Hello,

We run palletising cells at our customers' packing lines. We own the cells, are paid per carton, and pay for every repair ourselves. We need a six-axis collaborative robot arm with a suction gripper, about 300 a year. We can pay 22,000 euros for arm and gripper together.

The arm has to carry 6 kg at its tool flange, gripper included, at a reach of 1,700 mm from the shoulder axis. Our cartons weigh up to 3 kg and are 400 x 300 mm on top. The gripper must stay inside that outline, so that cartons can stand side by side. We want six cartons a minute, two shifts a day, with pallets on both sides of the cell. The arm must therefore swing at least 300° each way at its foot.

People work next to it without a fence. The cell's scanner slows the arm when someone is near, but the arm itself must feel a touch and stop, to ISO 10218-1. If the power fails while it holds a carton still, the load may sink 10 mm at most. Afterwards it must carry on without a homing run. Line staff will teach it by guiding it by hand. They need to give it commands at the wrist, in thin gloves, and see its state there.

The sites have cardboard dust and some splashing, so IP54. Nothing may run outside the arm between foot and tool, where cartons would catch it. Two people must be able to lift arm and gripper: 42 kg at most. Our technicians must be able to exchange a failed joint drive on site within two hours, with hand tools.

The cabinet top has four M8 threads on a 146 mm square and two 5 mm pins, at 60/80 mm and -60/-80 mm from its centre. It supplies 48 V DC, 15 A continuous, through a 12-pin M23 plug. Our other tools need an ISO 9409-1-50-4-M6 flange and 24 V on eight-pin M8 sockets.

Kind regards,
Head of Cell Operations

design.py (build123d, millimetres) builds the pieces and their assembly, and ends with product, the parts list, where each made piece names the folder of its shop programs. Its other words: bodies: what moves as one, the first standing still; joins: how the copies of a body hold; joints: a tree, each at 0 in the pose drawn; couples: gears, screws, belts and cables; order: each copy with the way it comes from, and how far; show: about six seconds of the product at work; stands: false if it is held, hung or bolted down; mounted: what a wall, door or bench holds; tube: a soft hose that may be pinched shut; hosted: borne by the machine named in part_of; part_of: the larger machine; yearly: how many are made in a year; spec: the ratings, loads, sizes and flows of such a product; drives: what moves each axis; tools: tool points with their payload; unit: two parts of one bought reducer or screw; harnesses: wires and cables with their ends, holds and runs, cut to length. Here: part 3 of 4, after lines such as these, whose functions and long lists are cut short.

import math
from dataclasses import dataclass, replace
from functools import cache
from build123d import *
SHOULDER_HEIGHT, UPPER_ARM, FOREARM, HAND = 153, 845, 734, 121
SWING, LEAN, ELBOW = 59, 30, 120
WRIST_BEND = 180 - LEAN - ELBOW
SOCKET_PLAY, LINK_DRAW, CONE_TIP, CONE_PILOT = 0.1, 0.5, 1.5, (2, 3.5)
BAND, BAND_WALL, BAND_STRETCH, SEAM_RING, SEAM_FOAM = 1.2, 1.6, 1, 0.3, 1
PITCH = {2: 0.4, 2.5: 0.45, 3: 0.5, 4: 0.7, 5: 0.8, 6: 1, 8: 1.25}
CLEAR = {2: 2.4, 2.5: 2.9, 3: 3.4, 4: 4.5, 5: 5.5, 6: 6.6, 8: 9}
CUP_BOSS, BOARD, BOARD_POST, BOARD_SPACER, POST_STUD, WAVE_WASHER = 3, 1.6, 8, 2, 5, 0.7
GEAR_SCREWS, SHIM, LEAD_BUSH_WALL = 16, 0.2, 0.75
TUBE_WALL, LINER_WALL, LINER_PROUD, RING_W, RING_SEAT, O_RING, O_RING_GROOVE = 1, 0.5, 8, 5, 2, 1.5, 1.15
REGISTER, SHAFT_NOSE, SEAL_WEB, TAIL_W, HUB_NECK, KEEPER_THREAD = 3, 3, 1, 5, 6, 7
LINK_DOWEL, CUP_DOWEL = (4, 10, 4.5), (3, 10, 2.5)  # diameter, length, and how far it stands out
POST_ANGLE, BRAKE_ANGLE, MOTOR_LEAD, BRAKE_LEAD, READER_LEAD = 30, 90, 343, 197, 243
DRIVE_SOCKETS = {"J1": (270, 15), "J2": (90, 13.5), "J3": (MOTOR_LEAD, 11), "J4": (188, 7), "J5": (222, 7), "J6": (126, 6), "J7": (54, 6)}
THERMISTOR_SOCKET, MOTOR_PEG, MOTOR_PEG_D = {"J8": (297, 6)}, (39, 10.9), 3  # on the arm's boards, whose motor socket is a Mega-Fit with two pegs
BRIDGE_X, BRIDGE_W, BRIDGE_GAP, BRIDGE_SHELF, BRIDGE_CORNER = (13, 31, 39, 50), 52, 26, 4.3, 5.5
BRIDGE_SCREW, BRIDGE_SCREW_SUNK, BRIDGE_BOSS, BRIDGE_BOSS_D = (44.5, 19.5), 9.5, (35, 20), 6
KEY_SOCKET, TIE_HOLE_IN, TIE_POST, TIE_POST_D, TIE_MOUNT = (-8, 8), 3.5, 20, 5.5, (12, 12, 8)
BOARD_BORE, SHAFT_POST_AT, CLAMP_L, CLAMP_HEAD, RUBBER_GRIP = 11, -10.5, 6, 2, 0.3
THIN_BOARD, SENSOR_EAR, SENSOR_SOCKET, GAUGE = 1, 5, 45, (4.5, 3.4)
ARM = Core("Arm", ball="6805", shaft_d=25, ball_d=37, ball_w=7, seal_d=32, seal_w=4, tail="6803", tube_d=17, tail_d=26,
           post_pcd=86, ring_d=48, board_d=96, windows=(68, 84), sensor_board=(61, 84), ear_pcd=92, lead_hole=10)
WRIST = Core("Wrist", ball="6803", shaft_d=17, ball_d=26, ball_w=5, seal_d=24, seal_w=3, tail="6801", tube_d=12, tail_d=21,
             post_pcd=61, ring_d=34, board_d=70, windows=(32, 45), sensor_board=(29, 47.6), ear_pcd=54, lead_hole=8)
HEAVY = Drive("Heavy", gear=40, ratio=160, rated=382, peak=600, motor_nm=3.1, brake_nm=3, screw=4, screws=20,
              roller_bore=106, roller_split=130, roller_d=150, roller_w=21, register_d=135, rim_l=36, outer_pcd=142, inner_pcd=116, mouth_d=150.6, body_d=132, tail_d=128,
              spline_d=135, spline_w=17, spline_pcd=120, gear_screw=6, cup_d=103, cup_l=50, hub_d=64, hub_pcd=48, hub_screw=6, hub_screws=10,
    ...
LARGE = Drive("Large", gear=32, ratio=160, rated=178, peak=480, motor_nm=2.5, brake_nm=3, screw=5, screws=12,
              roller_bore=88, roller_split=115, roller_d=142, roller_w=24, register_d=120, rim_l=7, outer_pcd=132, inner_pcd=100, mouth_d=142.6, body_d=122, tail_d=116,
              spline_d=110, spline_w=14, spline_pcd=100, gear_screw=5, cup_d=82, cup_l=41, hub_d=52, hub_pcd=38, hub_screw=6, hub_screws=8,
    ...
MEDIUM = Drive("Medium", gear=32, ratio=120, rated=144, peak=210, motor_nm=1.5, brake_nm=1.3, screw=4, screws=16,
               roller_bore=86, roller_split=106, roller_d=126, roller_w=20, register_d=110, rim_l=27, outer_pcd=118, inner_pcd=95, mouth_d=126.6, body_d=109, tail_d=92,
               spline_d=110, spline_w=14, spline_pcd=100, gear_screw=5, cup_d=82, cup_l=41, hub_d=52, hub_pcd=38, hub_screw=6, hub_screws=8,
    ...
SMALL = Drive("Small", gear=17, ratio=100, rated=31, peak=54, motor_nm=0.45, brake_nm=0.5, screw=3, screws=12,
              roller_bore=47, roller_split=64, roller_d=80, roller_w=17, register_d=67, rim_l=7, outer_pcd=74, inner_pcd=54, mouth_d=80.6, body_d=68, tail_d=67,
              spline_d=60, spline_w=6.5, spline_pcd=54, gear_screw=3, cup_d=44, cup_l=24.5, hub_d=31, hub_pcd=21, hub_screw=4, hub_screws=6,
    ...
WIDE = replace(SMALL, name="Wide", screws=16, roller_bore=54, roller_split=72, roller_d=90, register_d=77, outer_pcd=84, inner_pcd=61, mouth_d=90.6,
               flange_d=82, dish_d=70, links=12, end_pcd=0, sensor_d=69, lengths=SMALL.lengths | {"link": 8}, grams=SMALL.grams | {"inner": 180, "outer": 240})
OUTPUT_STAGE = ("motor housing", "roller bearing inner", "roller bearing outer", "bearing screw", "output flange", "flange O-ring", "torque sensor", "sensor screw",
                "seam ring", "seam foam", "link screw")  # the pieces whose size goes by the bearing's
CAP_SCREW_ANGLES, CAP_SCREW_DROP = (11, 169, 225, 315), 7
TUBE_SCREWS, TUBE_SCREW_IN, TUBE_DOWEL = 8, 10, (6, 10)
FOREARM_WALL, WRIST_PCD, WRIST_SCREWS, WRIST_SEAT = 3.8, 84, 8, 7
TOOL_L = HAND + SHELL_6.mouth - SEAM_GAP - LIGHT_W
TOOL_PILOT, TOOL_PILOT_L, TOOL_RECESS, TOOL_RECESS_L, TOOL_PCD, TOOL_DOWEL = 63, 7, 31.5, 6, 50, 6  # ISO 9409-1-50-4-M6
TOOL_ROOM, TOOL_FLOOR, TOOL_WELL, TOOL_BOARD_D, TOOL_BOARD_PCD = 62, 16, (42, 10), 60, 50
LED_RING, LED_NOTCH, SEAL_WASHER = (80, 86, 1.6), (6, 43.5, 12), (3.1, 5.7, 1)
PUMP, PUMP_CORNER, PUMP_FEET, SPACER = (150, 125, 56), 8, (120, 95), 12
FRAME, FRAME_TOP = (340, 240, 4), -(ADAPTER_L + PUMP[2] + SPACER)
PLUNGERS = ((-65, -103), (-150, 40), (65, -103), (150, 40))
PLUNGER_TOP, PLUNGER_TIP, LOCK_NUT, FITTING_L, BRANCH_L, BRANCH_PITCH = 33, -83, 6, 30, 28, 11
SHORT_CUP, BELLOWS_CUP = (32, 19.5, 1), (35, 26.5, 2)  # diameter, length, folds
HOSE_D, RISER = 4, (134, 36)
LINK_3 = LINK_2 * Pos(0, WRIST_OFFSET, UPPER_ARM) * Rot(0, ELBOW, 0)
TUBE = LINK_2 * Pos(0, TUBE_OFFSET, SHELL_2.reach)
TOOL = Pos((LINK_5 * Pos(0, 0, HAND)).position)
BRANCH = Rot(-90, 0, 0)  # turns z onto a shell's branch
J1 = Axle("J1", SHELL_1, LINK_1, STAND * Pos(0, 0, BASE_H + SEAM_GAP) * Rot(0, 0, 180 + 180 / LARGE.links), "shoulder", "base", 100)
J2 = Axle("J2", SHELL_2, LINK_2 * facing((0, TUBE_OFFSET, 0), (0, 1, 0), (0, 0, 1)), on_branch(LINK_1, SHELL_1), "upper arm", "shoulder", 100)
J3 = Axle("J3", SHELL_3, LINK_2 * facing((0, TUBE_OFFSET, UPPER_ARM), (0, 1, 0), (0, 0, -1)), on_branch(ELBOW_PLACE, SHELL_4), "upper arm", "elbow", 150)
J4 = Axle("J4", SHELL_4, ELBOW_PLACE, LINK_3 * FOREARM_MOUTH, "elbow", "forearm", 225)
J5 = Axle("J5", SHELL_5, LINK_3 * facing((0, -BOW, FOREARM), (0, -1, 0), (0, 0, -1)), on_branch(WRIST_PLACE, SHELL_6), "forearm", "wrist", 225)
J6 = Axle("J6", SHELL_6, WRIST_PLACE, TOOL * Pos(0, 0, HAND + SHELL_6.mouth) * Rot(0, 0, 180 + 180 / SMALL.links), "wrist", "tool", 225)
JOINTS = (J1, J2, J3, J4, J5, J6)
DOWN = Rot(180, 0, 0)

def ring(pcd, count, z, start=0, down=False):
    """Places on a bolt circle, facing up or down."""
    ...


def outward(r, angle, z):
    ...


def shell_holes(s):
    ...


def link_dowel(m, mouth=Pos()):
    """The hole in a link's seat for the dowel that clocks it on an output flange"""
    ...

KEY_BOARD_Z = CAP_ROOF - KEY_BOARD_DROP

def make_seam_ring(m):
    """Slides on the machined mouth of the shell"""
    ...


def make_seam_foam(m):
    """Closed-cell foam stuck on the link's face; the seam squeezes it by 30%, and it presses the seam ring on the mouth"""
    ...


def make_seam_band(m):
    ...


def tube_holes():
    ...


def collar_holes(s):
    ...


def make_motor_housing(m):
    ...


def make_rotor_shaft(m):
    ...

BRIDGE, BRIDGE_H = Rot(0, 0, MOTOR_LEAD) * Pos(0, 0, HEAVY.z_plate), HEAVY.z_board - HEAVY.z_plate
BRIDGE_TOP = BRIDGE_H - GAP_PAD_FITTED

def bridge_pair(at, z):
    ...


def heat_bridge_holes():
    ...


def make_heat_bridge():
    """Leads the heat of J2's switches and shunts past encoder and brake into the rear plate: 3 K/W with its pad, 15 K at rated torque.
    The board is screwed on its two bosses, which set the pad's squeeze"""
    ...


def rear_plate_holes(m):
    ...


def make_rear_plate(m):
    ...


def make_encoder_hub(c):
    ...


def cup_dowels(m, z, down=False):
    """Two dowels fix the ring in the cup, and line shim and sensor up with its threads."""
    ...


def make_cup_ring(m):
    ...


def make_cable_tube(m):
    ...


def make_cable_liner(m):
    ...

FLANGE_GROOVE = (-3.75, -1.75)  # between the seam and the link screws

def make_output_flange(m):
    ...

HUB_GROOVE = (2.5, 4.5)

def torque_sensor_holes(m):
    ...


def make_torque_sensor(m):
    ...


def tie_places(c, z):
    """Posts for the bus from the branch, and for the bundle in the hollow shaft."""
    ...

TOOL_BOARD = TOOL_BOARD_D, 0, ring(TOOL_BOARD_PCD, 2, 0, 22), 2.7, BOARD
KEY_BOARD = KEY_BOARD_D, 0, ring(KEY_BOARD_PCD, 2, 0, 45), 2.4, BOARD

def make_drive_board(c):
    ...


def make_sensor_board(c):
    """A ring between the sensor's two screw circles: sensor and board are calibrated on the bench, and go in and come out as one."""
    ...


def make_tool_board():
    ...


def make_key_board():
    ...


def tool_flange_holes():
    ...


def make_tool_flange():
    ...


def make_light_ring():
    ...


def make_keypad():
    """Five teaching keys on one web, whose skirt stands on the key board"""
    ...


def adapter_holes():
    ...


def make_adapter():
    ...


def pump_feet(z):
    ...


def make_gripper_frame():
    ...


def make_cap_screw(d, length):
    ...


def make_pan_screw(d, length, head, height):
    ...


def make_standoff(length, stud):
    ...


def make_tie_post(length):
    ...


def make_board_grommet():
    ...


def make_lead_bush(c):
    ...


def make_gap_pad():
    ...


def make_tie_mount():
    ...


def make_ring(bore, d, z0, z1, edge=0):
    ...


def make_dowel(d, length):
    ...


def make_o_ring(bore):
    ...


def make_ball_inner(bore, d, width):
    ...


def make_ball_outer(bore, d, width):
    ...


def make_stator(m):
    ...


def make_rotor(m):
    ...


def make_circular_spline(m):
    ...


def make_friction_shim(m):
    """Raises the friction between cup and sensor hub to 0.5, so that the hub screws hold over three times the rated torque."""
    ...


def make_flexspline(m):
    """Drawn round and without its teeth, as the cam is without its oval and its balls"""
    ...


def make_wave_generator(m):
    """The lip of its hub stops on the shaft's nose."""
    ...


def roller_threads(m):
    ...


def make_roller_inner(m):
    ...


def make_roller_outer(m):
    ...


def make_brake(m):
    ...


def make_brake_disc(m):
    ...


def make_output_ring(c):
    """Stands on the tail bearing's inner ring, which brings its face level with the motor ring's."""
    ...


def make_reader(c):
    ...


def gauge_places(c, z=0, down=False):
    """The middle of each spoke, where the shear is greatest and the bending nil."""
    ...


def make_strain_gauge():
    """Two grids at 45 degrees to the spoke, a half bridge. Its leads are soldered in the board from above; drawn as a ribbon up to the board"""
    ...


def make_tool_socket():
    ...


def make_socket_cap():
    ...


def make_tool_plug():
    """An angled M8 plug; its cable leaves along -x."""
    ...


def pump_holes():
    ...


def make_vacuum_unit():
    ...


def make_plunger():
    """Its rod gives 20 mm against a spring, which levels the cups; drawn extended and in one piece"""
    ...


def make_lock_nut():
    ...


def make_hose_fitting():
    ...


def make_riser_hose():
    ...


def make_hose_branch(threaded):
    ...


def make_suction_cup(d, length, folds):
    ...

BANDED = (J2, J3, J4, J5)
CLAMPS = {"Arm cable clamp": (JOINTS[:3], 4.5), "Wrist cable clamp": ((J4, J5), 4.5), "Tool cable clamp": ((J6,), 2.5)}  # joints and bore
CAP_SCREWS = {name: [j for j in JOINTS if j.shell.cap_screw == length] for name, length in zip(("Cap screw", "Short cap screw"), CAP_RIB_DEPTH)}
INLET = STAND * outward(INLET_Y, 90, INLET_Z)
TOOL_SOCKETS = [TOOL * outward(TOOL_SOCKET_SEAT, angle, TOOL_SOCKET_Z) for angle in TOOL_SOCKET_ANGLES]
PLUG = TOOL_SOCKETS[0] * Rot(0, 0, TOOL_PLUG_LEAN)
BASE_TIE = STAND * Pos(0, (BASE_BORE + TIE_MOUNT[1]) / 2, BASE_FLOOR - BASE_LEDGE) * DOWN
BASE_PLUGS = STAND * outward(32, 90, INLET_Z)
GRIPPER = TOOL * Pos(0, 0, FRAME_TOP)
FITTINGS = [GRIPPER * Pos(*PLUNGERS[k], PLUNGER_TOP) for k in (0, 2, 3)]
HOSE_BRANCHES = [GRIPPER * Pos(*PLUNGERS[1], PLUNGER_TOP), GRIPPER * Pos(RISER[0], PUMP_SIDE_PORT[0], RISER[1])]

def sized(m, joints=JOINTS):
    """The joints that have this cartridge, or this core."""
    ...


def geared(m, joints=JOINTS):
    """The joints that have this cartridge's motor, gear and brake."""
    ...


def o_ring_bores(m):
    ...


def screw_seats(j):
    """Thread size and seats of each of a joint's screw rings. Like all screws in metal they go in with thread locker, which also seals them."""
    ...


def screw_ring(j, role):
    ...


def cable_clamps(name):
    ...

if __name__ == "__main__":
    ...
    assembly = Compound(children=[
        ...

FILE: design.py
        *[j.out * make_flexspline(LARGE) for j in sized(LARGE)],  # Large flexspline
        *[j.frame * make_wave_generator(LARGE) for j in sized(LARGE)],  # Large wave generator
        *[j.out * make_roller_inner(LARGE) for j in sized(LARGE)],  # Large roller bearing inner
        *[j.frame * make_roller_outer(LARGE) for j in sized(LARGE)],  # Large roller bearing outer
        *[j.frame * make_brake(LARGE) for j in sized(LARGE)],  # Large brake
        *[j.frame * make_brake_disc(LARGE) for j in sized(LARGE)],  # Large brake disc
        *[j.out * make_friction_shim(LARGE) for j in sized(LARGE)],  # Large friction shim
        *[j.frame * p * make_standoff(LARGE.post, LARGE.stud) for j in sized(LARGE) for p in ring(LARGE.core.post_pcd, 3, LARGE.z_plate, POST_ANGLE)],  # Large standoff
        *[j.frame * Pos(SHAFT_POST_AT, 0, LARGE.z_board + BOARD) * make_tie_post(LARGE.shaft_post) for j in sized(LARGE)],  # Large shaft post
        *[screw for j in sized(LARGE) for screw in screw_ring(j, "bearing")],  # Large bearing screw
        *[screw for j in sized(LARGE) for screw in screw_ring(j, "keeper")],  # Large keeper screw
        *[screw for j in sized(LARGE) for screw in screw_ring(j, "sensor")],  # Large sensor screw
        *[screw for j in sized(LARGE) for screw in screw_ring(j, "gear")],  # Large gear screw
        *[screw for j in sized(LARGE) for screw in screw_ring(j, "hub")],  # Large hub screw
        *[screw for j in sized(LARGE) for screw in screw_ring(j, "rear")],  # Large rear screw
        *[screw for j in sized(LARGE) for screw in screw_ring(j, "brake")],  # Large brake screw
        *[j.out * Pos(0, 0, sum(FLANGE_GROOVE) / 2) * make_o_ring(o_ring_bores(LARGE)[0]) for j in sized(LARGE)],  # Large flange O-ring
        *[j.out * Pos(0, 0, sum(HUB_GROOVE) / 2) * make_o_ring(o_ring_bores(LARGE)[1]) for j in sized(LARGE)],  # Large hub O-ring
        *[j.frame * make_motor_housing(MEDIUM) for j in sized(MEDIUM)],  # Medium motor housing
        *[j.frame * make_rotor_shaft(MEDIUM) for j in sized(MEDIUM)],  # Medium rotor shaft
        *[j.frame * make_rear_plate(MEDIUM) for j in sized(MEDIUM)],  # Medium rear plate
        *[j.out * make_cup_ring(MEDIUM) for j in sized(MEDIUM)],  # Medium cup ring
        *[j.out * make_cable_tube(MEDIUM) for j in sized(MEDIUM)],  # Medium cable tube
        *[j.out * make_cable_liner(MEDIUM) for j in sized(MEDIUM)],  # Medium cable liner
        *[j.out * make_output_flange(MEDIUM) for j in sized(MEDIUM)],  # Medium output flange
        *[j.out * make_torque_sensor(MEDIUM) for j in sized(MEDIUM)],  # Medium torque sensor
        *[j.out * Pos(0, 0, -SEAM_RING) * make_seam_ring(MEDIUM) for j in sized(MEDIUM)],  # Medium seam ring
        *[j.out * Pos(0, 0, -SEAM_RING - SEAM_FOAM) * make_seam_foam(MEDIUM) for j in sized(MEDIUM)],  # Medium seam foam
        *[j.frame * make_stator(MEDIUM) for j in sized(MEDIUM)],  # Medium stator
        *[j.frame * make_rotor(MEDIUM) for j in sized(MEDIUM)],  # Medium rotor
        *[j.frame * make_circular_spline(MEDIUM) for j in sized(MEDIUM)],  # Medium circular spline
        *[j.out * make_flexspline(MEDIUM) for j in sized(MEDIUM)],  # Medium flexspline
        *[j.frame * make_wave_generator(MEDIUM) for j in sized(MEDIUM)],  # Medium wave generator
        *[j.out * make_roller_inner(MEDIUM) for j in sized(MEDIUM)],  # Medium roller bearing inner
        *[j.frame * make_roller_outer(MEDIUM) for j in sized(MEDIUM)],  # Medium roller bearing outer
        *[j.frame * make_brake(MEDIUM) for j in sized(MEDIUM)],  # Medium brake
        *[j.frame * make_brake_disc(MEDIUM) for j in sized(MEDIUM)],  # Medium brake disc
        *[j.out * make_friction_shim(MEDIUM) for j in sized(MEDIUM)],  # Medium friction shim
        *[j.frame * p * make_standoff(MEDIUM.post, MEDIUM.stud) for j in sized(MEDIUM) for p in ring(MEDIUM.core.post_pcd, 3, MEDIUM.z_plate, POST_ANGLE)],  # Medium standoff
        *[j.frame * Pos(SHAFT_POST_AT, 0, MEDIUM.z_board + BOARD) * make_tie_post(MEDIUM.shaft_post) for j in sized(MEDIUM)],  # Medium shaft post
        *[screw for j in sized(MEDIUM) for screw in screw_ring(j, "bearing")],  # Medium bearing screw
        *[screw for j in sized(MEDIUM) for screw in screw_ring(j, "keeper")],  # Medium keeper screw
        *[screw for j in sized(MEDIUM) for screw in screw_ring(j, "sensor")],  # Medium sensor screw
        *[screw for j in sized(MEDIUM) for screw in screw_ring(j, "gear")],  # Medium gear screw
        *[screw for j in sized(MEDIUM) for screw in screw_ring(j, "hub")],  # Medium hub screw
        *[screw for j in sized(MEDIUM) for screw in screw_ring(j, "rear")],  # Medium rear screw
        *[screw for j in sized(MEDIUM) for screw in screw_ring(j, "brake")],  # Medium brake screw
        *[screw for j in sized(MEDIUM, BANDED) for screw in screw_ring(j, "link")],  # Medium link screw
        *[j.out * make_seam_band(MEDIUM) for j in sized(MEDIUM, BANDED)],  # Medium seam band
        *[j.out * Pos(0, 0, sum(FLANGE_GROOVE) / 2) * make_o_ring(o_ring_bores(MEDIUM)[0]) for j in sized(MEDIUM)],  # Medium flange O-ring
        *[j.out * Pos(0, 0, sum(HUB_GROOVE) / 2) * make_o_ring(o_ring_bores(MEDIUM)[1]) for j in sized(MEDIUM)],  # Medium hub O-ring
        *[j.frame * make_motor_housing(SMALL) for j in sized(SMALL)],  # Small motor housing
        *[j.frame * make_rotor_shaft(SMALL) for j in geared(SMALL)],  # Small rotor shaft
        *[j.frame * make_rear_plate(SMALL) for j in geared(SMALL)],  # Small rear plate
        *[j.out * make_cup_ring(SMALL) for j in geared(SMALL)],  # Small cup ring
        *[j.out * make_cable_tube(SMALL) for j in geared(SMALL)],  # Small cable tube
        *[j.out * make_cable_liner(SMALL) for j in geared(SMALL)],  # Small cable liner
        *[j.out * make_output_flange(SMALL) for j in sized(SMALL)],  # Small output flange
        *[j.out * make_torque_sensor(SMALL) for j in sized(SMALL)],  # Small torque sensor
        *[j.out * Pos(0, 0, -SEAM_RING) * make_seam_ring(SMALL) for j in sized(SMALL)],  # Small seam ring
        *[j.out * Pos(0, 0, -SEAM_RING - SEAM_FOAM) * make_seam_foam(SMALL) for j in sized(SMALL)],  # Small seam foam
        *[j.frame * make_stator(SMALL) for j in geared(SMALL)],  # Small stator
        *[j.frame * make_rotor(SMALL) for j in geared(SMALL)],  # Small rotor
        *[j.frame * make_circular_spline(SMALL) for j in geared(SMALL)],  # Small circular spline
        *[j.out * make_flexspline(SMALL) for j in geared(SMALL)],  # Small flexspline
        *[j.frame * make_wave_generator(SMALL) for j in geared(SMALL)],  # Small wave generator
        *[j.out * make_roller_inner(SMALL) for j in sized(SMALL)],  # Small roller bearing inner
        *[j.frame * make_roller_outer(SMALL) for j in sized(SMALL)],  # Small roller bearing outer
        *[j.frame * make_brake(SMALL) for j in geared(SMALL)],  # Small brake
        *[j.frame * make_brake_disc(SMALL) for j in geared(SMALL)],  # Small brake disc
        *[j.out * make_friction_shim(SMALL) for j in geared(SMALL)],  # Small friction shim
        *[j.frame * p * make_standoff(SMALL.post, SMALL.stud) for j in geared(SMALL) for p in ring(SMALL.core.post_pcd, 3, SMALL.z_plate, POST_ANGLE)],  # Small standoff
        *[j.frame * Pos(SHAFT_POST_AT, 0, SMALL.z_board + BOARD) * make_tie_post(SMALL.shaft_post) for j in geared(SMALL)],  # Small shaft post
        *[screw for j in sized(SMALL) for screw in screw_ring(j, "bearing")],  # Small bearing screw
        *[screw for j in geared(SMALL) for screw in screw_ring(j, "keeper")],  # Small keeper screw
        *[screw for j in sized(SMALL) for screw in screw_ring(j, "sensor")],  # Small sensor screw
        *[screw for j in geared(SMALL) for screw in screw_ring(j, "gear")],  # Small gear screw
        *[screw for j in geared(SMALL) for screw in screw_ring(j, "hub")],  # Small hub screw
        *[screw for j in geared(SMALL) for screw in screw_ring(j, "rear")],  # Small rear screw
        *[screw for j in geared(SMALL) for screw in screw_ring(j, "brake")],  # Small brake screw
        *[screw for j in sized(SMALL, BANDED) for screw in screw_ring(j, "link")],  # Small link screw
        *[j.out * make_seam_band(SMALL) for j in geared(SMALL, BANDED)],  # Small seam band
        *[j.out * Pos(0, 0, sum(FLANGE_GROOVE) / 2) * make_o_ring(o_ring_bores(SMALL)[0]) for j in sized(SMALL)],  # Small flange O-ring
        *[j.out * Pos(0, 0, sum(HUB_GROOVE) / 2) * make_o_ring(o_ring_bores(SMALL)[1]) for j in geared(SMALL)],  # Small hub O-ring
        *[j.frame * make_motor_housing(WIDE) for j in sized(WIDE)],  # Wide motor housing
        *[j.out * make_output_flange(WIDE) for j in sized(WIDE)],  # Wide output flange
        *[j.out * make_torque_sensor(WIDE) for j in sized(WIDE)],  # Wide torque sensor
        *[j.out * Pos(0, 0, -SEAM_RING) * make_seam_ring(WIDE) for j in sized(WIDE)],  # Wide seam ring
        *[j.out * Pos(0, 0, -SEAM_RING - SEAM_FOAM) * make_seam_foam(WIDE) for j in sized(WIDE)],  # Wide seam foam
        *[j.out * make_roller_inner(WIDE) for j in sized(WIDE)],  # Wide roller bearing inner
        *[j.frame * make_roller_outer(WIDE) for j in sized(WIDE)],  # Wide roller bearing outer
        *[screw for j in sized(WIDE) for screw in screw_ring(j, "bearing")],  # Wide bearing screw
        *[screw for j in sized(WIDE) for screw in screw_ring(j, "sensor")],  # Wide sensor screw
        *[screw for j in sized(WIDE, BANDED) for screw in screw_ring(j, "link")],  # Wide link screw
        *[j.out * Pos(0, 0, sum(FLANGE_GROOVE) / 2) * make_o_ring(o_ring_bores(WIDE)[0]) for j in sized(WIDE)],  # Wide flange O-ring
        J2.frame * BRIDGE * make_heat_bridge(),  # Heat bridge-1
        *[J2.frame * BRIDGE * p * make_cap_screw(4, 35) for p in heat_bridge_holes()[0].seats],  # Heat bridge screw
        J2.frame * BRIDGE * Pos(sum(BRIDGE_X[:2]) / 2, 0, BRIDGE_TOP) * make_gap_pad(),  # Gap pad-1
        *[J2.frame * BRIDGE * p * make_cap_screw(3, 8) for p in bridge_pair(BRIDGE_BOSS, BRIDGE_H + BOARD)],  # Bridge board screw
        *[j.frame * Pos(0, 0, z) * make_ball_inner(ARM.shaft_d, ARM.ball_d, ARM.ball_w) for j in sized(ARM) for z in (j.drive.z_ball, j.drive.z_rear_ball)],  # Arm ball bearing inner
        *[j.frame * Pos(0, 0, z) * make_ball_outer(ARM.shaft_d, ARM.ball_d, ARM.ball_w) for j in sized(ARM) for z in (j.drive.z_ball, j.drive.z_rear_ball)],  # Arm ball bearing outer
        *[j.frame * Pos(0, 0, j.drive.z_seal) * make_ring(ARM.end_d, ARM.seal_d, 0, ARM.seal_w, 0.3) for j in sized(ARM)],  # Arm shaft seal
        *[j.frame * Pos(0, 0, j.drive.z_rear_ball + ARM.ball_w) * make_ring(ARM.ball_d - 5, ARM.ball_d - 1, 0, WAVE_WASHER) for j in sized(ARM)],  # Arm wave washer
        *[j.frame * rear_plate_holes(j.drive)[2].places[0] * make_lead_bush(ARM) for j in sized(ARM)],  # Arm lead bush
        *[j.frame * Pos(0, 0, j.drive.z_tail) * make_encoder_hub(ARM) for j in sized(ARM)],  # Arm encoder hub
        *[j.out * Pos(0, 0, j.drive.z_tail) * make_ball_inner(ARM.tube_d, ARM.tail_d, TAIL_W) for j in sized(ARM)],  # Arm tail bearing inner
        *[j.frame * Pos(0, 0, j.drive.z_tail) * make_ball_outer(ARM.tube_d, ARM.tail_d, TAIL_W) for j in sized(ARM)],  # Arm tail bearing outer
        *[j.frame * Pos(0, 0, j.drive.z_ring) * make_ring(ARM.ring_bore, ARM.ring_d, 0, RING_W) for j in sized(ARM)],  # Arm motor encoder ring
        *[j.out * Pos(0, 0, j.drive.z_tail) * make_output_ring(ARM) for j in sized(ARM)],  # Arm output encoder ring
        *[j.frame * Pos(0, 0, j.drive.z_reader) * make_reader(ARM) for j in sized(ARM)],  # Arm encoder reader
        *[j.frame * Pos(0, 0, j.drive.z_board) * make_drive_board(ARM) for j in sized(ARM)],  # Arm drive board
        *[j.out * Pos(0, 0, j.drive.z_sensor - BOARD_SPACER) * DOWN * make_sensor_board(ARM) for j in sized(ARM)],  # Arm sensor board
        *[j.frame * Pos(0, 0, z) * make_ball_inner(WRIST.shaft_d, WRIST.ball_d, WRIST.ball_w) for j in sized(WRIST) for z in (j.drive.z_ball, j.drive.z_rear_ball)],  # Wrist ball bearing inner

        *[j.frame * Pos(0, 0, z) * make_ball_outer(WRIST.shaft_d, WRIST.ball_d, WRIST.ball_w) for j in sized(WRIST) for z in (j.drive.z_ball, j.drive.z_rear_ball)],  # Wrist ball bearing outer
        *[j.frame * Pos(0, 0, j.drive.z_seal) * make_ring(WRIST.end_d, WRIST.seal_d, 0, WRIST.seal_w, 0.3) for j in sized(WRIST)],  # Wrist shaft seal
        *[j.frame * Pos(0, 0, j.drive.z_rear_ball + WRIST.ball_w) * make_ring(WRIST.ball_d - 5, WRIST.ball_d - 1, 0, WAVE_WASHER) for j in sized(WRIST)],  # Wrist wave washer
        *[j.frame * rear_plate_holes(j.drive)[2].places[0] * make_lead_bush(WRIST) for j in sized(WRIST)],  # Wrist lead bush
        *[j.frame * Pos(0, 0, j.drive.z_tail) * make_encoder_hub(WRIST) for j in sized(WRIST)],  # Wrist encoder hub
        *[j.out * Pos(0, 0, j.drive.z_tail) * make_ball_inner(WRIST.tube_d, WRIST.tail_d, TAIL_W) for j in sized(WRIST)],  # Wrist tail bearing inner
        *[j.frame * Pos(0, 0, j.drive.z_tail) * make_ball_outer(WRIST.tube_d, WRIST.tail_d, TAIL_W) for j in sized(WRIST)],  # Wrist tail bearing outer
        *[j.frame * Pos(0, 0, j.drive.z_ring) * make_ring(WRIST.ring_bore, WRIST.ring_d, 0, RING_W) for j in sized(WRIST)],  # Wrist motor encoder ring
        *[j.out * Pos(0, 0, j.drive.z_tail) * make_output_ring(WRIST) for j in sized(WRIST)],  # Wrist output encoder ring
        *[j.frame * Pos(0, 0, j.drive.z_reader) * make_reader(WRIST) for j in sized(WRIST)],  # Wrist encoder reader
        *[j.frame * Pos(0, 0, j.drive.z_board) * make_drive_board(WRIST) for j in sized(WRIST)],  # Wrist drive board
        *[j.out * Pos(0, 0, j.drive.z_sensor - BOARD_SPACER) * DOWN * make_sensor_board(WRIST) for j in sized(WRIST)],  # Wrist sensor board
        *cable_clamps("Arm cable clamp"),  # Arm cable clamp
        *cable_clamps("Wrist cable clamp"),  # Wrist cable clamp
        *cable_clamps("Tool cable clamp"),  # Tool cable clamp
        *[j.out * Pos(j.drive.inner_pcd / 2, 0, j.drive.z_roller - 8) * make_dowel(3, 8) for j in JOINTS],  # Sensor dowel
        *[j.out * p * make_dowel(*CUP_DOWEL[:2]) for j in JOINTS for p in cup_dowels(j.drive, j.drive.z_shim - CUP_DOWEL[2])],  # Cup dowel
        *[p * Pos(0, 0, -LINK_DOWEL[2]) * make_dowel(*LINK_DOWEL[:2]) for j in JOINTS for p in link_dowel(j.drive, j.out).places],  # Link dowel
        *[j.out * p * make_strain_gauge() for j in JOINTS for p in gauge_places(j.drive.core, j.drive.z_sensor, True)],  # Strain gauge
        *[j.out * p * make_ring(2.2, 4, 0, BOARD_SPACER) for j in JOINTS for p in torque_sensor_holes(j.drive)[2].places],  # Sensor board spacer
        *[j.out * p * Pos(0, 0, BOARD_SPACER + THIN_BOARD) * make_cap_screw(2, 6) for j in JOINTS for p in torque_sensor_holes(j.drive)[2].places],  # Sensor board screw
        *[j.frame * p * make_standoff(BOARD_POST, POST_STUD) for j in JOINTS for p in ring(j.drive.core.post_pcd, 3, j.drive.z_reader + BOARD, POST_ANGLE)],  # Board standoff
        *[j.frame * p * make_cap_screw(3, 6) for j in JOINTS for p in ring(j.drive.core.post_pcd, 3, j.drive.z_board + BOARD, POST_ANGLE)],  # Drive board screw
        *[j.frame * Pos(0, 0, j.drive.z_board) * make_board_grommet() for j in JOINTS],  # Board grommet
        *[j.frame * p * DOWN * make_cap_screw(3, 8) for j in JOINTS for p in tie_places(j.drive.core, j.drive.z_board)],  # Tie post screw
        *[j.frame * tie_places(j.drive.core, j.drive.z_board + BOARD)[0] * make_tie_post(TIE_POST) for j in JOINTS],  # Tie post
        BASE_TIE * make_tie_mount(),  # Tie mount-1
        J6.place * Pos(0, 0, KEY_BOARD_Z) * make_keypad(),  # Keypad-1
        J6.place * Pos(0, 0, KEY_BOARD_Z - BOARD) * make_key_board(),  # Key board-1
        *[J6.place * Pos(0, 0, KEY_BOARD_Z - BOARD) * p * DOWN * make_pan_screw(2.2, 6.5, 4.2, 1.8) for p in KEY_BOARD[2]],  # Key board screw
        TOOL * make_tool_flange(),  # Tool flange-1
        TOOL * Pos(0, 0, TOOL_L) * make_light_ring(),  # Light ring-1
        TOOL * Pos(0, 0, TOOL_L) * make_ring(*LED_RING[:2], 0, LED_RING[2]),  # LED ring-1
        *[TOOL * Pos(0, 0, TOOL_FLOOR) * p * make_ring(2.7, 5, 0, BOARD_SPACER) for p in TOOL_BOARD[2]],  # Tool board spacer
        TOOL * Pos(0, 0, TOOL_FLOOR + BOARD_SPACER) * make_tool_board(),  # Tool board-1
        *[TOOL * Pos(0, 0, TOOL_FLOOR + BOARD_SPACER + BOARD) * p * make_cap_screw(2.5, 8) for p in TOOL_BOARD[2]],  # Tool board screw
        *[TOOL * p * make_ring(*SEAL_WASHER[:2], 0, SEAL_WASHER[2]) for p in tool_flange_holes()[0].seats],  # Sealing washer
        *[TOOL * p * Pos(0, 0, SEAL_WASHER[2]) * make_cap_screw(3, 30) for p in tool_flange_holes()[0].seats],  # Tool flange screw
        *[p * make_tool_socket() for p in TOOL_SOCKETS],  # Tool socket
        PLUG * make_tool_plug(),  # Tool plug-1
        TOOL_SOCKETS[1] * make_socket_cap(),  # Socket cap-1
        TOOL * make_adapter(),  # Adapter-1
        TOOL * Pos(TOOL_PCD / 2, 0, -5) * make_dowel(TOOL_DOWEL, 10),  # Adapter dowel-1
        *[TOOL * p * make_cap_screw(6, 35) for p in adapter_holes()[0].seats],  # Adapter screw
        GRIPPER * Pos(0, 0, SPACER) * make_vacuum_unit(),  # Vacuum unit-1
        *[GRIPPER * Pos(0, 0, SPACER) * p * make_cap_screw(5, 60) for p in pump_holes()[0].seats],  # Vacuum unit screw
        GRIPPER * Pos(0, 0, -FRAME[2]) * make_gripper_frame(),  # Gripper frame-1
        *[GRIPPER * p * make_ring(CLEAR[4], 12, 0, SPACER) for p in pump_feet(0)],  # Spacer
        *[GRIPPER * p * DOWN * make_cap_screw(4, 25) for p in pump_feet(-FRAME[2])],  # Frame screw
        *[GRIPPER * Pos(*at) * make_plunger() for at in PLUNGERS],  # Plunger
        *[GRIPPER * Pos(*at, z) * make_lock_nut() for z in (0, -FRAME[2] - LOCK_NUT) for at in PLUNGERS],  # Lock nut
        *[GRIPPER * Pos(*at, PLUNGER_TIP) * make_suction_cup(*SHORT_CUP) for at in PLUNGERS[:2]],  # Short cup
        *[GRIPPER * Pos(*at, PLUNGER_TIP) * make_suction_cup(*BELLOWS_CUP) for at in PLUNGERS[2:]],  # Bellows cup
        *[p * make_hose_fitting() for p in FITTINGS],  # Hose fitting
        HOSE_BRANCHES[0] * make_hose_branch(True),  # Screw-in branch-1
        HOSE_BRANCHES[1] * make_hose_branch(False),  # Hose branch-1
        GRIPPER * make_riser_hose(),  # Riser hose-1
    ])


# ---- Pieces, bodies and joins
NAVY_PAINT, NAVY_PLASTIC, SATIN = "#323a4e paint", "#323a4e plastic", "aluminium"
CASTING, WROUGHT, STRONG = "aluminium A356", "aluminium 6061-T6", "aluminium 7075-T6"  # the castings are A356-T6, heat treated before any cut


def point(frame, *at):
    return [round(v, 3) for v in (frame * Pos(*at)).position]


def way(frame, *along):
    return [round(v, 6) for v in (frame * Pos(*along)).position - frame.position]


def made(name, material, finish):
    return {name: {"folder": name.lower().replace(" ", "_"), "material": material, "finish": finish}}


def unit(name, grams, finish="steel", **more):
    return {"bought": name, "grams": grams, "finish": finish, **more}


def thread(male, d, pitch, start, end):
    return {"male": male, "d": d, "pitch": pitch, "from": [0, 0, start], "to": [0, 0, end]}


def threads(groups):
    return [{"male": False, "d": h.d, "pitch": h.pitch, "from": point(seat), "to": point(p, 0, 0, -h.thread)} for h in groups if h.thread for p, seat in zip(h.places, h.seats)]


def standoff(length, stud):
    return unit(f"hexagon standoff M3 x {length}, male and female, {stud} mm stud", round(0.15 * length, 1), "brass", threads=[thread(True, 3, 0.5, 0, -stud), thread(False, 3, 0.5, length, length - 6)])


def cone_screw(d, length):
    return unit(f"cone-point set screw ISO 4027 M{d} x {length}", length / 8, "blackened steel", threads=[thread(True, d, PITCH[d], CONE_TIP / 2 + length, d / 2)])


def tie_post(length):
    return unit(f"round nylon standoff M3 x {length}", length / 40, "white plastic", material="PA6", threads=[thread(False, 3, 0.5, 0, 8)])


def silicone(name):
    return {"bought": name, "material": "silicone", "finish": "black rubber"}


def cartridge_pieces(m):
    g, n = m.grams, m.name
    motor = f"frameless servo motor {m.stator_d} x {m.stack}, 48 V, {m.motor_nm} N m, with thermistor"
    gear = f"strain wave reducer, hollow-shaft cup set size {m.gear}, {m.ratio}:1"
    roller = f"sealed crossed roller bearing {m.roller_bore} x {m.roller_d} x {m.roller_w} with spigot and mounting holes"
    brake = f"spring-applied disc brake {m.brake_d} mm, 24 V, {m.brake_nm} N m"
    bought = {"stator": unit(motor, g["stator"], "copper"), "rotor": unit(motor, g["rotor"]),
              "circular spline": unit(gear, g["spline"]), "flexspline": unit(gear, g["cup"]), "wave generator": unit(gear, g["cam"]),
              "roller bearing inner": unit(roller, g["inner"], threads=threads([roller_threads(m)])), "roller bearing outer": unit(roller, g["outer"]),
              "friction shim": unit(f"diamond friction shim for gear size {m.gear}", 1),
              "brake": unit(brake, g["brake"], "blackened steel"), "brake disc": unit(brake, g["disc"]), "standoff": standoff(m.post, m.stud), "shaft post": tie_post(m.shaft_post),
              **{f"{role} O-ring": {"bought": f"ORING {bore:g}x{O_RING}"} for role, bore in zip(("flange", "hub"), o_ring_bores(m))},
              **{f"{role} screw": cone_screw(d, m.lengths[role]) if role == "link" else {"bought": f"ISO4762 M{d}x{m.lengths[role]}"} for role, (d, _) in screw_seats(sized(m)[0]).items()}}
    kit = {**made(f"{n} motor housing", WROUGHT, SATIN), **made(f"{n} rotor shaft", "alloy steel 42CrMo4", "steel"), **made(f"{n} rear plate", WROUGHT, SATIN),
           **made(f"{n} cup ring", "steel C45", "steel"), **made(f"{n} cable tube", "stainless steel 304", "stainless steel"), **made(f"{n} cable liner", "PA6", "white plastic"),
           **made(f"{n} output flange", STRONG, SATIN), **made(f"{n} torque sensor", STRONG, SATIN), **made(f"{n} seam ring", "acetal (POM)", "black plastic"),
           **made(f"{n} seam foam", "foam", "black rubber"), **(made(f"{n} seam band", "rubber EPDM", NAVY_PLASTIC) if m.link_screw else {}),
           **{f"{n} {name}": piece for name, piece in bought.items()}}
    return {name: piece for name, piece in kit.items() if m.train is m or name.removeprefix(f"{n} ") in OUTPUT_STAGE}


def core_pieces(c):
    # The counter runs on the pulses of its Wiegand wire, so a joint knows which of its two turns it is on even after it was moved without power.
    encoder = f"dual absolute magnetic ring encoder {c.ring_d} mm, 17 and 20 bits, with battery-free turn counter"
    # The ball bearings are the kind with two seals; the tail bearing thus keeps the gear's grease from the encoder.
    bought = {**{f"{role} bearing {side}": {"bought": f"BEARING {size}"} for role, size in (("ball", c.ball), ("tail", c.tail)) for side in ("inner", "outer")},
              "shaft seal": unit(f"shaft seal {c.end_d} x {c.seal_d} x {c.seal_w}", 2, "black rubber", material="rubber NBR"),
              "wave washer": unit(f"wave spring washer for a {c.ball_d} mm bearing, 2 mm free", 1, material="spring steel", flexible=True),  # drawn flat as fitted
              "lead bush": silicone(f"silicone cable bush for a hole {c.lead_hole} x {c.ball_w}"),
              "motor encoder ring": unit(encoder, c.ring_d // 2), "output encoder ring": unit(encoder, c.tube_d // 2), "encoder reader": unit(encoder, c.ring_d // 4, "green plastic")}
    return {**made(f"{c.name} encoder hub", "steel C45", "steel"), **made(f"{c.name} drive board", "FR4", "green plastic"), **made(f"{c.name} sensor board", "FR4", "green plastic"),
            **{f"{c.name} {name}": piece for name, piece in bought.items()}}


def copies(piece, count, first=0):
    return [f"{piece}-{first + k + 1}" for k in range(count)]


def each(j, piece, count=1, joints=JOINTS):
    """A joint's copies of a piece of its core, of its output stage or of its drive train."""
    kind, having = (j.drive.core, sized) if f"Arm {piece}" in core_pieces(ARM) else (j.drive, sized) if piece in OUTPUT_STAGE else (j.drive.train, geared)
    return copies(f"{kind.name} {piece}", count, having(kind, joints).index(j) * count)


def one(j, piece):
    return each(j, piece)[0]


def common(j, piece, count=1):
    """A joint's copies of a piece that all joints have."""
    return copies(piece, count, JOINTS.index(j) * count)


def banded(j, piece, count=1):
    return each(j, piece, count, BANDED) if j in BANDED else []


def cap_screw_copies(j):
    name, joints = next(item for item in CAP_SCREWS.items() if j in item[1])
    return copies(name, len(CAP_SCREW_ANGLES), joints.index(j) * len(CAP_SCREW_ANGLES))


def drive_board(j):
    return one(j, "drive board")


def cable_clamp(j):
    return next(f"{name}-{joints.index(j) + 1}" for name, (joints, _) in CLAMPS.items() if j in joints)


def housed_copies(j):
    singles = ("motor housing", "rear plate", "stator", "circular spline", "roller bearing outer", "shaft seal", "wave washer", "lead bush", "brake", "encoder reader",
               "drive board", "shaft post")
    return [f"{j.name} shell-1", f"{j.name} cap-1", f"{j.name} cap gasket-1", *[one(j, piece) for piece in singles], *each(j, "ball bearing outer", 2), *each(j, "standoff", 3),
            *each(j, "bearing screw", j.drive.screws), *each(j, "keeper screw", 2), *each(j, "gear screw", GEAR_SCREWS), *each(j, "rear screw", 4), *each(j, "brake screw", 3),
            *cap_screw_copies(j), *common(j, "Board standoff", 3), *common(j, "Tie post"), *common(j, "Tie post screw", 2), *common(j, "Drive board screw", 3), *common(j, "Board grommet")]


def output_copies(j):
    singles = ("cup ring", "cable tube", "cable liner", "output flange", "torque sensor", "sensor board", "seam ring", "seam foam", "flexspline", "friction shim",
               "roller bearing inner", "tail bearing inner", "output encoder ring", "flange O-ring", "hub O-ring")
    return [*[one(j, piece) for piece in singles], cable_clamp(j), *each(j, "sensor screw", j.drive.screws), *each(j, "hub screw", j.drive.hub_screws),
            *banded(j, "link screw", j.drive.links), *banded(j, "seam band"), *common(j, "Sensor dowel"), *common(j, "Link dowel"), *common(j, "Cup dowel", 2),
            *common(j, "Strain gauge", 4), *common(j, "Sensor board spacer", 2), *common(j, "Sensor board screw", 2)]


def rotor_copies(j):
    singles = ("rotor shaft", "rotor", "wave generator", "brake disc", "encoder hub", "motor encoder ring", "tail bearing outer")
    return [*[one(j, piece) for piece in singles], *each(j, "ball bearing inner", 2)]


def cartridge_joins(j):
    pairs = (("stator", "motor housing", "glue"), ("rotor", "rotor shaft", "glue"), ("wave generator", "rotor shaft", "press"), ("brake disc", "rotor shaft", "press"),
             ("encoder hub", "rotor shaft", "press"), ("motor encoder ring", "encoder hub", "glue"), ("tail bearing outer", "encoder hub", "press"),
             ("shaft seal", "motor housing", "press"), ("lead bush", "rear plate", "press"), ("roller bearing outer", "motor housing", "press"),
             ("cable tube", "cup ring", "glue"), ("output encoder ring", "cable tube", "glue"), ("cable liner", "cable tube", "glue"))
    return [*[[one(j, a), one(j, b), how] for a, b, how in pairs], *[[inner, one(j, "rotor shaft"), "press"] for inner in each(j, "ball bearing inner", 2)],
            [each(j, "ball bearing outer", 2)[0], one(j, "motor housing"), "press"], [each(j, "ball bearing outer", 2)[1], one(j, "rear plate"), "glue"],
            [f"{j.name} cap gasket-1", f"{j.name} shell-1", "glue"], [cable_clamp(j), one(j, "cable liner"), "press"], [*common(j, "Board grommet"), drive_board(j), "press"],
            *[[*common(j, dowel), one(j, "output flange"), "press"] for dowel in ("Sensor dowel", "Link dowel")],
            *[[dowel, one(j, piece), "press"] for dowel in common(j, "Cup dowel", 2) for piece in ("cup ring", "flexspline")],
            *[[gauge, one(j, piece), how] for gauge in common(j, "Strain gauge", 4) for piece, how in (("torque sensor", "glue"), ("sensor board", "solder"))]]


LINK_COPIES = {
    "base": ["Base-1"], "shoulder": [],
    "upper arm": ["Arm tube-1", "Shoulder collar-1", "Elbow collar-1", *copies("Tube screw", 2 * TUBE_SCREWS), *copies("Tube dowel", 4),
                  *copies("Shoulder collar screw", 2), *copies("Elbow collar screw", 2), "Heat bridge-1", "Gap pad-1", *copies("Heat bridge screw", 2), *copies("Bridge board screw", 2)],
    "elbow": [], "forearm": ["Forearm-1", "Wrist dowel-1", "Wrist O-ring-1", *copies("Wrist screw", WRIST_SCREWS)], "wrist": ["Keypad-1", "Key board-1", *copies("Key board screw", 2)],
    "tool": ["Tool flange-1", "Light ring-1", "LED ring-1", "Tool board-1", "Tool plug-1", "Socket cap-1", "Adapter-1", "Adapter dowel-1", "Vacuum unit-1", "Gripper frame-1",
             "Screw-in branch-1", "Hose branch-1", "Riser hose-1",
             *[copy for piece, count in (("Tool board screw", 2), ("Tool board spacer", 2), ("Tool flange screw", SMALL.links), ("Sealing washer", SMALL.links), ("Tool socket", 2), ("Adapter screw", 4),
                                         ("Vacuum unit screw", 4), ("Spacer", 4), ("Frame screw", 4), ("Plunger", 4), ("Lock nut", 8), ("Short cup", 2), ("Bellows cup", 2), ("Hose fitting", 3))
               for copy in copies(piece, count)]]}
LINKS = list(LINK_COPIES)
SEAM_FACES = dict(zip(JOINTS, ("Base-1", "J1 shell-1", "J4 shell-1", "Forearm-1", "J6 shell-1", "Light ring-1")))
# Each axis' sense along its cartridge, its angle as drawn, and its travel each way.
TRAVEL = {J1: (1, SWING, 360), J2: (1, LEAN, 360), J3: (1, ELBOW, 165), J4: (-1, 0, 360), J5: (-1, WRIST_BEND, 360), J6: (-1, SWING, 360)}


# ---- Order of assembly
def put(names, frame, travel, **more):
    """The copies come along the frame's z: from above, or from below if the travel is negative."""
    return {"put": [names] if isinstance(names, str) else names, "from": way(frame, 0, 0, math.copysign(1, travel)), "travel": abs(travel), **more}


def put_each(names, places, travel=30, **more):
    return [put(name, place, travel, **more) for name, place in zip(names, places)]


def module_steps(j):
    m, f = j.drive, j.frame
    long = m.z_board + 20
    inner, outer = each(j, "ball bearing inner", 2), each(j, "ball bearing outer", 2)
    return [
        # The rear bearing and the brake disc are pressed on while the shaft's bare nose can stand on an anvil; the seal follows them.
        {"group": f"{j.name} rotor", "steps": [{"put": each(j, "rotor shaft")}, put(each(j, "rotor"), f, 80), put([inner[1], outer[1]], f, 60)]},
        {"group": f"{j.name} hub", "steps": [{"put": each(j, "encoder hub")}, put([one(j, "tail bearing inner"), one(j, "tail bearing outer")], f, 15), put(each(j, "motor encoder ring"), f, 15)]},
        {"group": f"{j.name} cup", "steps": [{"put": each(j, "cup ring")}, put(each(j, "cable tube"), f, 20), put(common(j, "Cup dowel", 2), f, -15), put(each(j, "flexspline"), f, -60)]},
        {"group": f"{j.name} sensor", "steps": [
            {"put": each(j, "torque sensor")}, put(common(j, "Strain gauge", 4), f, -10), put(common(j, "Sensor board spacer", 2), f, -10), put(each(j, "sensor board"), f, -20),
            put(common(j, "Sensor board screw", 2), f, -20), put(each(j, "hub O-ring"), f, 15)]},
        {"group": f"{j.name} flange", "steps": [{"put": each(j, "output flange")}, put(common(j, "Sensor dowel") + common(j, "Link dowel"), f, -30)]},
        {"group": f"{j.name} cartridge", "steps": [
            {"put": each(j, "motor housing")}, put([inner[0], outer[0]], f, 70), put(each(j, "stator"), f, 60), put(f"@{j.name} rotor", f, 100),
            put(each(j, "wave washer"), f, 50), put(each(j, "rear plate"), f, 50), put(each(j, "rear screw", 4), f, 50), put(each(j, "lead bush"), f, 20),
            put([one(j, "brake"), one(j, "brake disc")], f, 40), put(each(j, "brake screw", 3), f, 40), put(each(j, "shaft seal"), f, -45), put(each(j, "wave generator"), f, -40), put(f"@{j.name} hub", f, 20),
            put(each(j, "circular spline"), f, -40), put(f"@{j.name} cup", f, -long), put(each(j, "gear screw", GEAR_SCREWS), f, -70),
            put([one(j, "roller bearing inner"), one(j, "roller bearing outer")], f, -40), put(each(j, "keeper screw", 2), f, -40)]},
        {"group": f"{j.name} board", "steps": [{"put": [drive_board(j)]}, put(common(j, "Board grommet"), f, 10), put(common(j, "Tie post") + each(j, "shaft post"), f, 10),
                                               put(common(j, "Tie post screw", 2), f, -15)]},
        # The tube's tail stays free for a finger until the hub screws are tight; only then is the output ring bonded.
        {"group": f"{j.name} module", "steps": [
            {"put": [f"{j.name} shell-1"]}, *[put("Wrist dowel-1", LINK_3, -15)] * (j is J5),
            put(f"@{j.name} cartridge", f, -long), put(each(j, "bearing screw", m.screws), f, -80), put(each(j, "friction shim"), f, -15), put(f"@{j.name} flange", f, -20),
            put(f"@{j.name} sensor", f, -40), put(each(j, "sensor screw", m.screws), f, -45), put(each(j, "hub screw", m.hub_screws), f, -45),
            put(each(j, "output encoder ring"), f, 90), put(each(j, "standoff", 3), f, 90), put(each(j, "encoder reader"), f, 90), put(common(j, "Board standoff", 3), f, 90),
            *[put("Heat bridge-1", f, 90), put(copies("Heat bridge screw", 2), f, 90), put("Gap pad-1", f, 90)] * (j is J2),
            put(each(j, "cable liner"), f, -long), put(cable_clamp(j), f, -25), put(each(j, "seam ring"), f, -25), put(each(j, "seam foam"), f, -25),
            put(each(j, "flange O-ring"), f, -25), put(f"@{j.name} board", f, 90), *[put(copies("Bridge board screw", 2), f, 90)] * (j is J2), put(common(j, "Drive board screw", 3), f, 90)]}]


def link_steps(j):
    # The screws are tightened crosswise to 3 N m, and again once their points have bedded in; each then presses the flange down with 1.8 kN.
    # The band is a closed ring: it waits stretched over the shell while the joint is screwed, and is then rolled into its seat
    return [*put_each(banded(j, "link screw", j.drive.links), screw_seats(j)["link"][1], 20), {"put": banded(j, "seam band"), "in_place": "opened"}]


def cap_steps(j):
    return [put(f"{j.name} cap gasket-1", j.frame, 120), put("@key cap" if j is J6 else f"{j.name} cap-1", j.frame, 120),
            *put_each(cap_screw_copies(j), [j.place * p for p in shell_holes(j.shell)[1].seats], 12)]


def collar_steps(j, name):
    return put_each(copies(f"{name} collar screw", 2), [j.place * BRANCH * p for p in collar_holes(j.shell)[0].seats])


TUBE_SEATS, _, TUBE_PINS = ([TUBE * p for p in holes.seats] for holes in tube_holes())
COLLAR_ASIDE = {"Elbow collar-1": way(TUBE, 0, 0, -150)}
UP = Location()
ORDER = [
    *[step for j in JOINTS for step in module_steps(j)],
    {"group": "upper arm", "steps": [
        {"put": ["Arm tube-1"]}, put("@J2 module", TUBE, -60), *put_each(copies("Tube dowel", 2), TUBE_PINS), *put_each(copies("Tube screw", TUBE_SCREWS), TUBE_SEATS),
        put("Shoulder collar-1", TUBE, UPPER_ARM), put("Elbow collar-1", TUBE, 60), put("@J3 module", TUBE, 120), *put_each(copies("Tube dowel", 2, 2), TUBE_PINS[2:], aside=COLLAR_ASIDE),
        *put_each(copies("Tube screw", TUBE_SCREWS, TUBE_SCREWS), TUBE_SEATS[TUBE_SCREWS:], aside=COLLAR_ASIDE),
        *collar_steps(J2, "Shoulder"), *collar_steps(J3, "Elbow")]},
    {"group": "tool flange", "steps": [
        {"put": ["Tool flange-1"]}, put(copies("Tool board spacer", 2), TOOL, 50), put("Tool board-1", TOOL, 50), put(copies("Tool board screw", 2), TOOL, 50),
        *put_each(copies("Tool socket", 2), TOOL_SOCKETS), put("LED ring-1", TOOL, 20), put("Light ring-1", TOOL, 20)]},
    {"group": "key cap", "steps": [{"put": ["J6 cap-1"]}, put("Keypad-1", J6.frame, -110), put("Key board-1", J6.frame, -110), put(copies("Key board screw", 2), J6.frame, -110)]},
    {"group": "cup frame", "steps": [
        {"put": ["Gripper frame-1"]}, put(copies("Lock nut", 4, 4), TOOL, -20), put(copies("Plunger", 4), TOOL, -60), put(copies("Lock nut", 4), TOOL, 50),
        put(copies("Short cup", 2) + copies("Bellows cup", 2), TOOL, -20), put([*copies("Hose fitting", 3), "Screw-in branch-1"], TOOL, 20), put(copies("Spacer", 4), TOOL, 20)]},
    {"put": ["Base-1"]}, put("Supply socket-1", INLET, 30), put("Tie mount-1", UP, -40),
    put("@J1 module", UP, 40), put(copies("Base screw", LARGE.links), UP, -60), put("Cover O-ring-1", UP, -20), put("Base cover-1", UP, -20), put(copies("Cover screw", 4), UP, -20),
    *put_each(copies("Foot washer", 4), [UP] * 4), *put_each(copies("Foot bolt", 4), [UP] * 4),
    put("@upper arm", J2.out, 40), *link_steps(J2), put("@J4 module", J3.out, -40), *link_steps(J3), put("Forearm-1", J4.out, -40), *link_steps(J4),
    put("Wrist O-ring-1", LINK_3, 10), put("@J5 module", LINK_3, 30), *put_each(copies("Wrist screw", WRIST_SCREWS), [LINK_3] * WRIST_SCREWS, -40), put("@J6 module", J5.out, -40), *link_steps(J5),
    put("@tool flange", TOOL, -30), put(copies("Sealing washer", SMALL.links), TOOL, -30), put(copies("Tool flange screw", SMALL.links), TOOL, -50),
    *[step for j in JOINTS for step in cap_steps(j)],
    {"group": "adapter", "steps": [{"put": ["Adapter-1"]}, put("Adapter dowel-1", TOOL, 20)]},
    put("@adapter", TOOL, -20), put(copies("Adapter screw", 4), TOOL, -50), put("Vacuum unit-1", TOOL, -20), put(copies("Vacuum unit screw", 4), TOOL, -80),
    put("@cup frame", TOOL, -90), put(copies("Frame screw", 4), TOOL, -40), put("Riser hose-1", Rot(0, 90, 0), 10), put("Hose branch-1", TOOL, 20),
    put("Tool plug-1", TOOL_SOCKETS[0], 20), put("Socket cap-1", TOOL_SOCKETS[1], 20), put("Grommet-1", UP, 20), put("Supply plug-1", INLET, 30)]


# ---- Wiring
# Supply: the cabinet gives 48 V, 15 A (30 A for three seconds) at the M23 socket in the base; it holds the slow 15 A fuse and the shunt for braking energy.
#   The cable's screen earths the base through the socket's body. One bus runs from board to board through the hollow shafts, and is as thick at J6 as at the base:
#   three wires for each pole (16 A), a twisted CAN FD pair that ends in 120 ohms on the tool board, the two channels of the stop circuit, and the release line.
#   It parts at a plug pair in the base, so that the socket and the J1 module each come out alone.
# Each drive board makes 12 V for its gate drivers and 3.3 V for its logic. Its bridge feeds the motor (J3; the arm's boards have two 20 A contacts a phase, and
#   the winding's thermistor on J8), and it reads both encoders (J5), the torque sensor (J6, RS-485) and, at J6, the teaching keys (J7), all three behind a 0.35 A PTC.
#   Behind a 1 A fuse its high switch pulses the brake (J4): 24 V to open it, 12 V to hold it open.
# The stop button at the cabinet drops STO_A and STO_B; either one takes the supply from the gate drivers and opens the brake's low switch, and STO_A also its high switch.
#   The coil then empties into a 68 V clamp within 15 ms, and the brake holds after 25 ms, in which the loaded tool sinks 3 mm.
# A hold-to-run button at the cabinet puts a 24 V battery, fused at 2 A, on RELEASE. It feeds the logic and the brakes but no bridge, so that the brake of one chosen
#   axis opens without drive power; the drive closes it again whenever the axis moves faster than 10 degrees a second.
# The tool board hangs on FEED, behind a 2 A fuse on the J6 drive. It makes 24 V for the light ring and the two M8 sockets, one of which feeds the vacuum unit;
#   each socket's supply has an electronic fuse that gives 1.5 A, hot or cold. The outputs don't hang on it: each is limited to 0.5 A, and the controller
#   sheds them, never the supply, if a socket's return would carry more than 1.5 A, or both together 2 A.
BUS = ("+48V", "+48V", "+48V", "FEED", "CAN_H", "STO_A", "GND", "GND", "GND", "STO_B", "CAN_L", "RELEASE")
TOOL_BUS = ("FEED", "GND", "CAN_H", "CAN_L")
PHASES, SENSOR, KEY_NETS = ("U", "V", "W"), ("+3V3_OUT", "DATA_A", "DATA_B", "GND"), ("+3V3_OUT", "KEYS", "GND")
THERMISTOR, BRAKE = ("T_RETURN", "T_MOTOR"), ("BRAKE_HIGH", "BRAKE_LOW")
MOTOR = {ARM: 2 * PHASES, WRIST: (*THERMISTOR, *PHASES)}
ENCODER = ("+3V3_OUT", "SCK", "MISO", "CS_MOTOR", "CS_OUTPUT", "GND")
TOOL_IO = (("IN1", "OUT1", "OUT2", "OUT3", "+24V_1", "IN3", "IN2", "GND"), ("IN4", "OUT4", "OUT5", "OUT6", "+24V_2", "IN6", "IN5", "GND"))
COLOURS = ("brown", "grey", "yellow", "orange", "violet", "white", "green", "blue")
# Gauge of the motor leads, how many a phase has, and its amps while the motor holds its rated torque at a standstill; for under a second at peak torque they are 35, 28, 18 and 7.
MOTOR_WIRES = {HEAVY: (16, 2, 22.4), LARGE: (16, 2, 10.5), MEDIUM: (16, 1, 12.4), SMALL: (22, 1, 4.2)}
# Free lengths of the runs: from post to clamp in the hollow shaft, on from the clamp, and to the bus plug, the sensor's input and the sensor
TWIST_RUN = {J1: 189, J2: 192, J3: 183, J4: 173, J5: 173, J6: 178}
LINK_RUN = {J1: 55, J2: 80, J3: 55, J4: 682, J5: 60, J6: 52}
PLUG_RUNS = {ARM: (46, 60, 36), WRIST: (30, 42, 33)}
LEAD_RUNS = {HEAVY: (126, 57, 65, 115), LARGE: (118, 57, 65, 115), MEDIUM: (115, 63, 65, 115), SMALL: (98, 58, 55)}
TIE_RUN, TUBE_RUN, KEY_RUN, TOOL_RUNS, TOOL_CABLE_RUN, SUPPLY_RUN, HOSE_RUNS = 38, 830, 90, (34, 28, 35), 210, 275, (445, 230, 165, 160)
BASE_RUNS, BUS_PLUG_H, BUS_D, MOTOR_LOOP = (15, 25), 18, 5, {ARM: 37, WRIST: 25}


def polar(frame, r, angle, z):
    return point(frame * Rot(0, 0, angle), r, 0, z)


def colour(net, k):
    return "red" if net[0] == "+" or net == "FEED" else "black" if net == "GND" else COLOURS[k % len(COLOURS)]


def wires(nets, gauge, amps, signal=None):
    """Wires from pin to like pin; beside power wires, the signals take their own gauge."""
    power = [not signal or net[0] == "+" or net in ("GND", *PHASES) for net in nets]
    return [[net, f"a.{k + 1}", f"b.{k + 1}", f"AWG{gauge if power[k] else signal} PTFE {colour(net, k)}", amps if power[k] else 0.05] for k, net in enumerate(nets)]


def harness(name, after, a, b, *via, cover=None, **content):
    run = ["a", *via, "b"]
    return {"name": name, "after": after, "ends": {"a": a, "b": b}, "runs": [{"via": run, "cover": cover} if cover else run], **content}


def torsion_wires(near, far, gauge, amps, a="a", b="b"):
    """Loose fine-stranded wires and one twisted pair, between two plugs that have these nets; FEED only goes to the tool."""
    pins = [(net, k if near == far else near.index(net) + 1, k) for k, net in enumerate(far, 1) if net != "FEED" or near != far]
    pair = [[net, str(start), str(stop), colour(net, start), 0.05] for net, start, stop in pins if net.startswith(("CAN", "DATA"))]
    sizes = {"STO_A": (26, 0.05), "STO_B": (26, 0.05), "RELEASE": (26, 0.7)}
    return {"wires": [[net, f"{a}.{start}", f"{b}.{stop}", f"AWG{size} PTFE flex {colour(net, start)}", load]
                      for net, start, stop in pins for size, load in [sizes.get(net, (gauge, amps))] if not net.startswith(("CAN", "DATA"))],
            "cables": [{"kind": "2x0.05 thin-wall PTFE twisted pair, robot cable", "d": 1, "from": a, "to": b, "cores": pair}]}


def socket(board, ref, **more):
    return {"board": board, "ref": ref, **more}


def end(copy, by, place, **more):
    """An end on a bought part: the wires leave along the place's z, in a row along its y."""
    return {"on": copy, "by": by, "at": point(place), "out": way(place, 0, 0, 1), "row": way(place, 0, 1, 0), **more}


def board_tie(j):
    m = j.drive
    beside = tie_places(m.core, m.z_board + (TIE_POST if j is J5 else 12))[0] * Pos(0, (TIE_POST_D + BUS_D) / 2 + 0.2)
    return {"tie": common(j, "Tie post")[0], "at": point(j.frame * beside), "along": way(j.frame, 0, 0, 1)}


def from_tie(j):
    return [TIE_RUN - 4 * (j is J5), point(j.frame, 0, j.drive.core.board_d / 2 - 6, j.drive.z_board + BOARD + BUS_PLUG_H + 7)]


def shaft_bus(j, after, far, *via, **holds):
    """Bus and sensor lead lie along the axis between a tie high above the drive board and the clamp in the output, so the turn only twists them, and reaches no plug or edge."""
    m, f = j.drive, j.frame
    to_bus, to_input, to_sensor = PLUG_RUNS[m.core]
    step, onward = {"after": after} if after else {}, ["clamp", LINK_RUN[j], *via, "b"]
    power = torsion_wires(BUS, TOOL_BUS, 24, 1.2) if j is J6 else torsion_wires(BUS, BUS, 20, 5)
    signal = torsion_wires(SENSOR, SENSOR, 30, 0.1, "input", "sensor")
    return {"name": f"{j.name} bus", "after": common(j, "Drive board screw", 3)[-1],
            "ends": {"a": socket(drive_board(j), "J1", fitted_in_place=True, keyed="the shaft's plug is white"), "b": {**far, **step},
                     "input": socket(drive_board(j), "J6", fitted_in_place=True), "sensor": socket(one(j, "sensor board"), "J1")},
            "holds": {"post": {"tie": one(j, "shaft post"), "at": point(f, SHAFT_POST_AT + (TIE_POST_D + BUS_D) / 2, 0, m.z_board + m.shaft_post - 2), "along": way(f, 0, 0, 1)},
                      "clamp": {"by": cable_clamp(j), "at": point(f, 0, 0, m.z_clamp + (CLAMP_L - CLAMP_HEAD) / 2), "along": way(f, 0, 0, 1)},
                      **{name: {**hold, **step} for name, hold in holds.items()}},
            "runs": [["a", to_bus, "post", TWIST_RUN[j], point(f, 0, 0, m.z_wall), "clamp"], {"via": onward, "cover": "braid"} if j is J4 else onward,
                     ["input", to_input, "post"], ["clamp", to_sensor, "sensor"]],
            **{kind: power[kind] + signal[kind] for kind in power}}


def link_bus(j, to, after, *via):
    """Through one joint's hollow shaft and the next shell's branch to that shell's board."""
    return shaft_bus(j, after, socket(drive_board(to), "J2", keyed="the branch's plug is black"), *via, "tie", *from_tie(to), tie=board_tie(to))

def joint_harnesses(j):
    m, c, f, last = j.drive.train, j.drive.core, j.frame, common(j, "Drive board screw", 3)[-1]
    rim, top, winding, (gauge, count, amps) = c.board_d / 2 + 2.5, m.z_board + BOARD, Pos(m.lead_r, 0, m.z_stack + m.stack), MOTOR_WIRES[m]
    leads = (("motor", "stator", "J3", MOTOR_LEAD, winding, 2, MOTOR_LOOP[c], wires(count * PHASES if c is ARM else MOTOR[c], gauge, amps / count, 24)),
             ("brake", "brake", "J4", BRAKE_LEAD, Pos(m.brake_d / 2 - 2, 0, m.z_plate + m.brake_w), 1.2, 14, wires(BRAKE, 26, 0.6)),
             ("encoder", "encoder reader", "J5", READER_LEAD, outward(c.ring_d / 2 + 2, 0, m.z_reader + BOARD / 2), 0.8, 13, wires(ENCODER, 30, 0.1)),
             ("thermistor", "stator", "J8", MOTOR_LEAD, Rot(0, 0, -12) * winding, 1, 13, wires(THERMISTOR, 28, 0.05)))
    return [harness(f"{j.name} {name}", last, end(one(j, piece), "lead", f * Rot(0, 0, angle) * place, pitch=pitch), socket(drive_board(j), ref, **({"fitted_in_place": True} if piece == "stator" else {})),
                    length, *[polar(f, m.lead_r + 1, angle, m.z_plate + 2)] * (piece == "stator"), polar(f, rim, angle, top - 2), polar(f, rim - 5, (DRIVE_SOCKETS | THERMISTOR_SOCKET)[ref][0], top + height),
                    cover="braid" * (name == "motor" and count == 1), wires=cores)
            for (name, piece, ref, angle, place, pitch, height, cores), length in zip(leads, LEAD_RUNS[m])]


def base_plug(mate, side):
    return {"by": "Micro-Fit 2x6", "at": point(BASE_PLUGS), "out": way(BASE_PLUGS, 0, 0, side), "row": way(BASE_PLUGS, 0, 1, 0), "mates": mate}


def hose(name, a, b, length, *via):
    return harness(name, "Hose branch-1", a, b, length, *[point(GRIPPER, *p) for p in via], cables=[{"kind": "black PU hose", "colour": "black", "d": HOSE_D, "from": "a", "to": "b"}])


def branch_port(k, side):
    return end(("Screw-in branch-1", "Hose branch-1")[k], "fitting", HOSE_BRANCHES[k] * Pos(side * BRANCH_PITCH / 2, 0, BRANCH_L))


def cup_port(k):
    return end(f"Hose fitting-{k + 1}", "fitting", FITTINGS[k] * Pos(0, 0, FITTING_L))
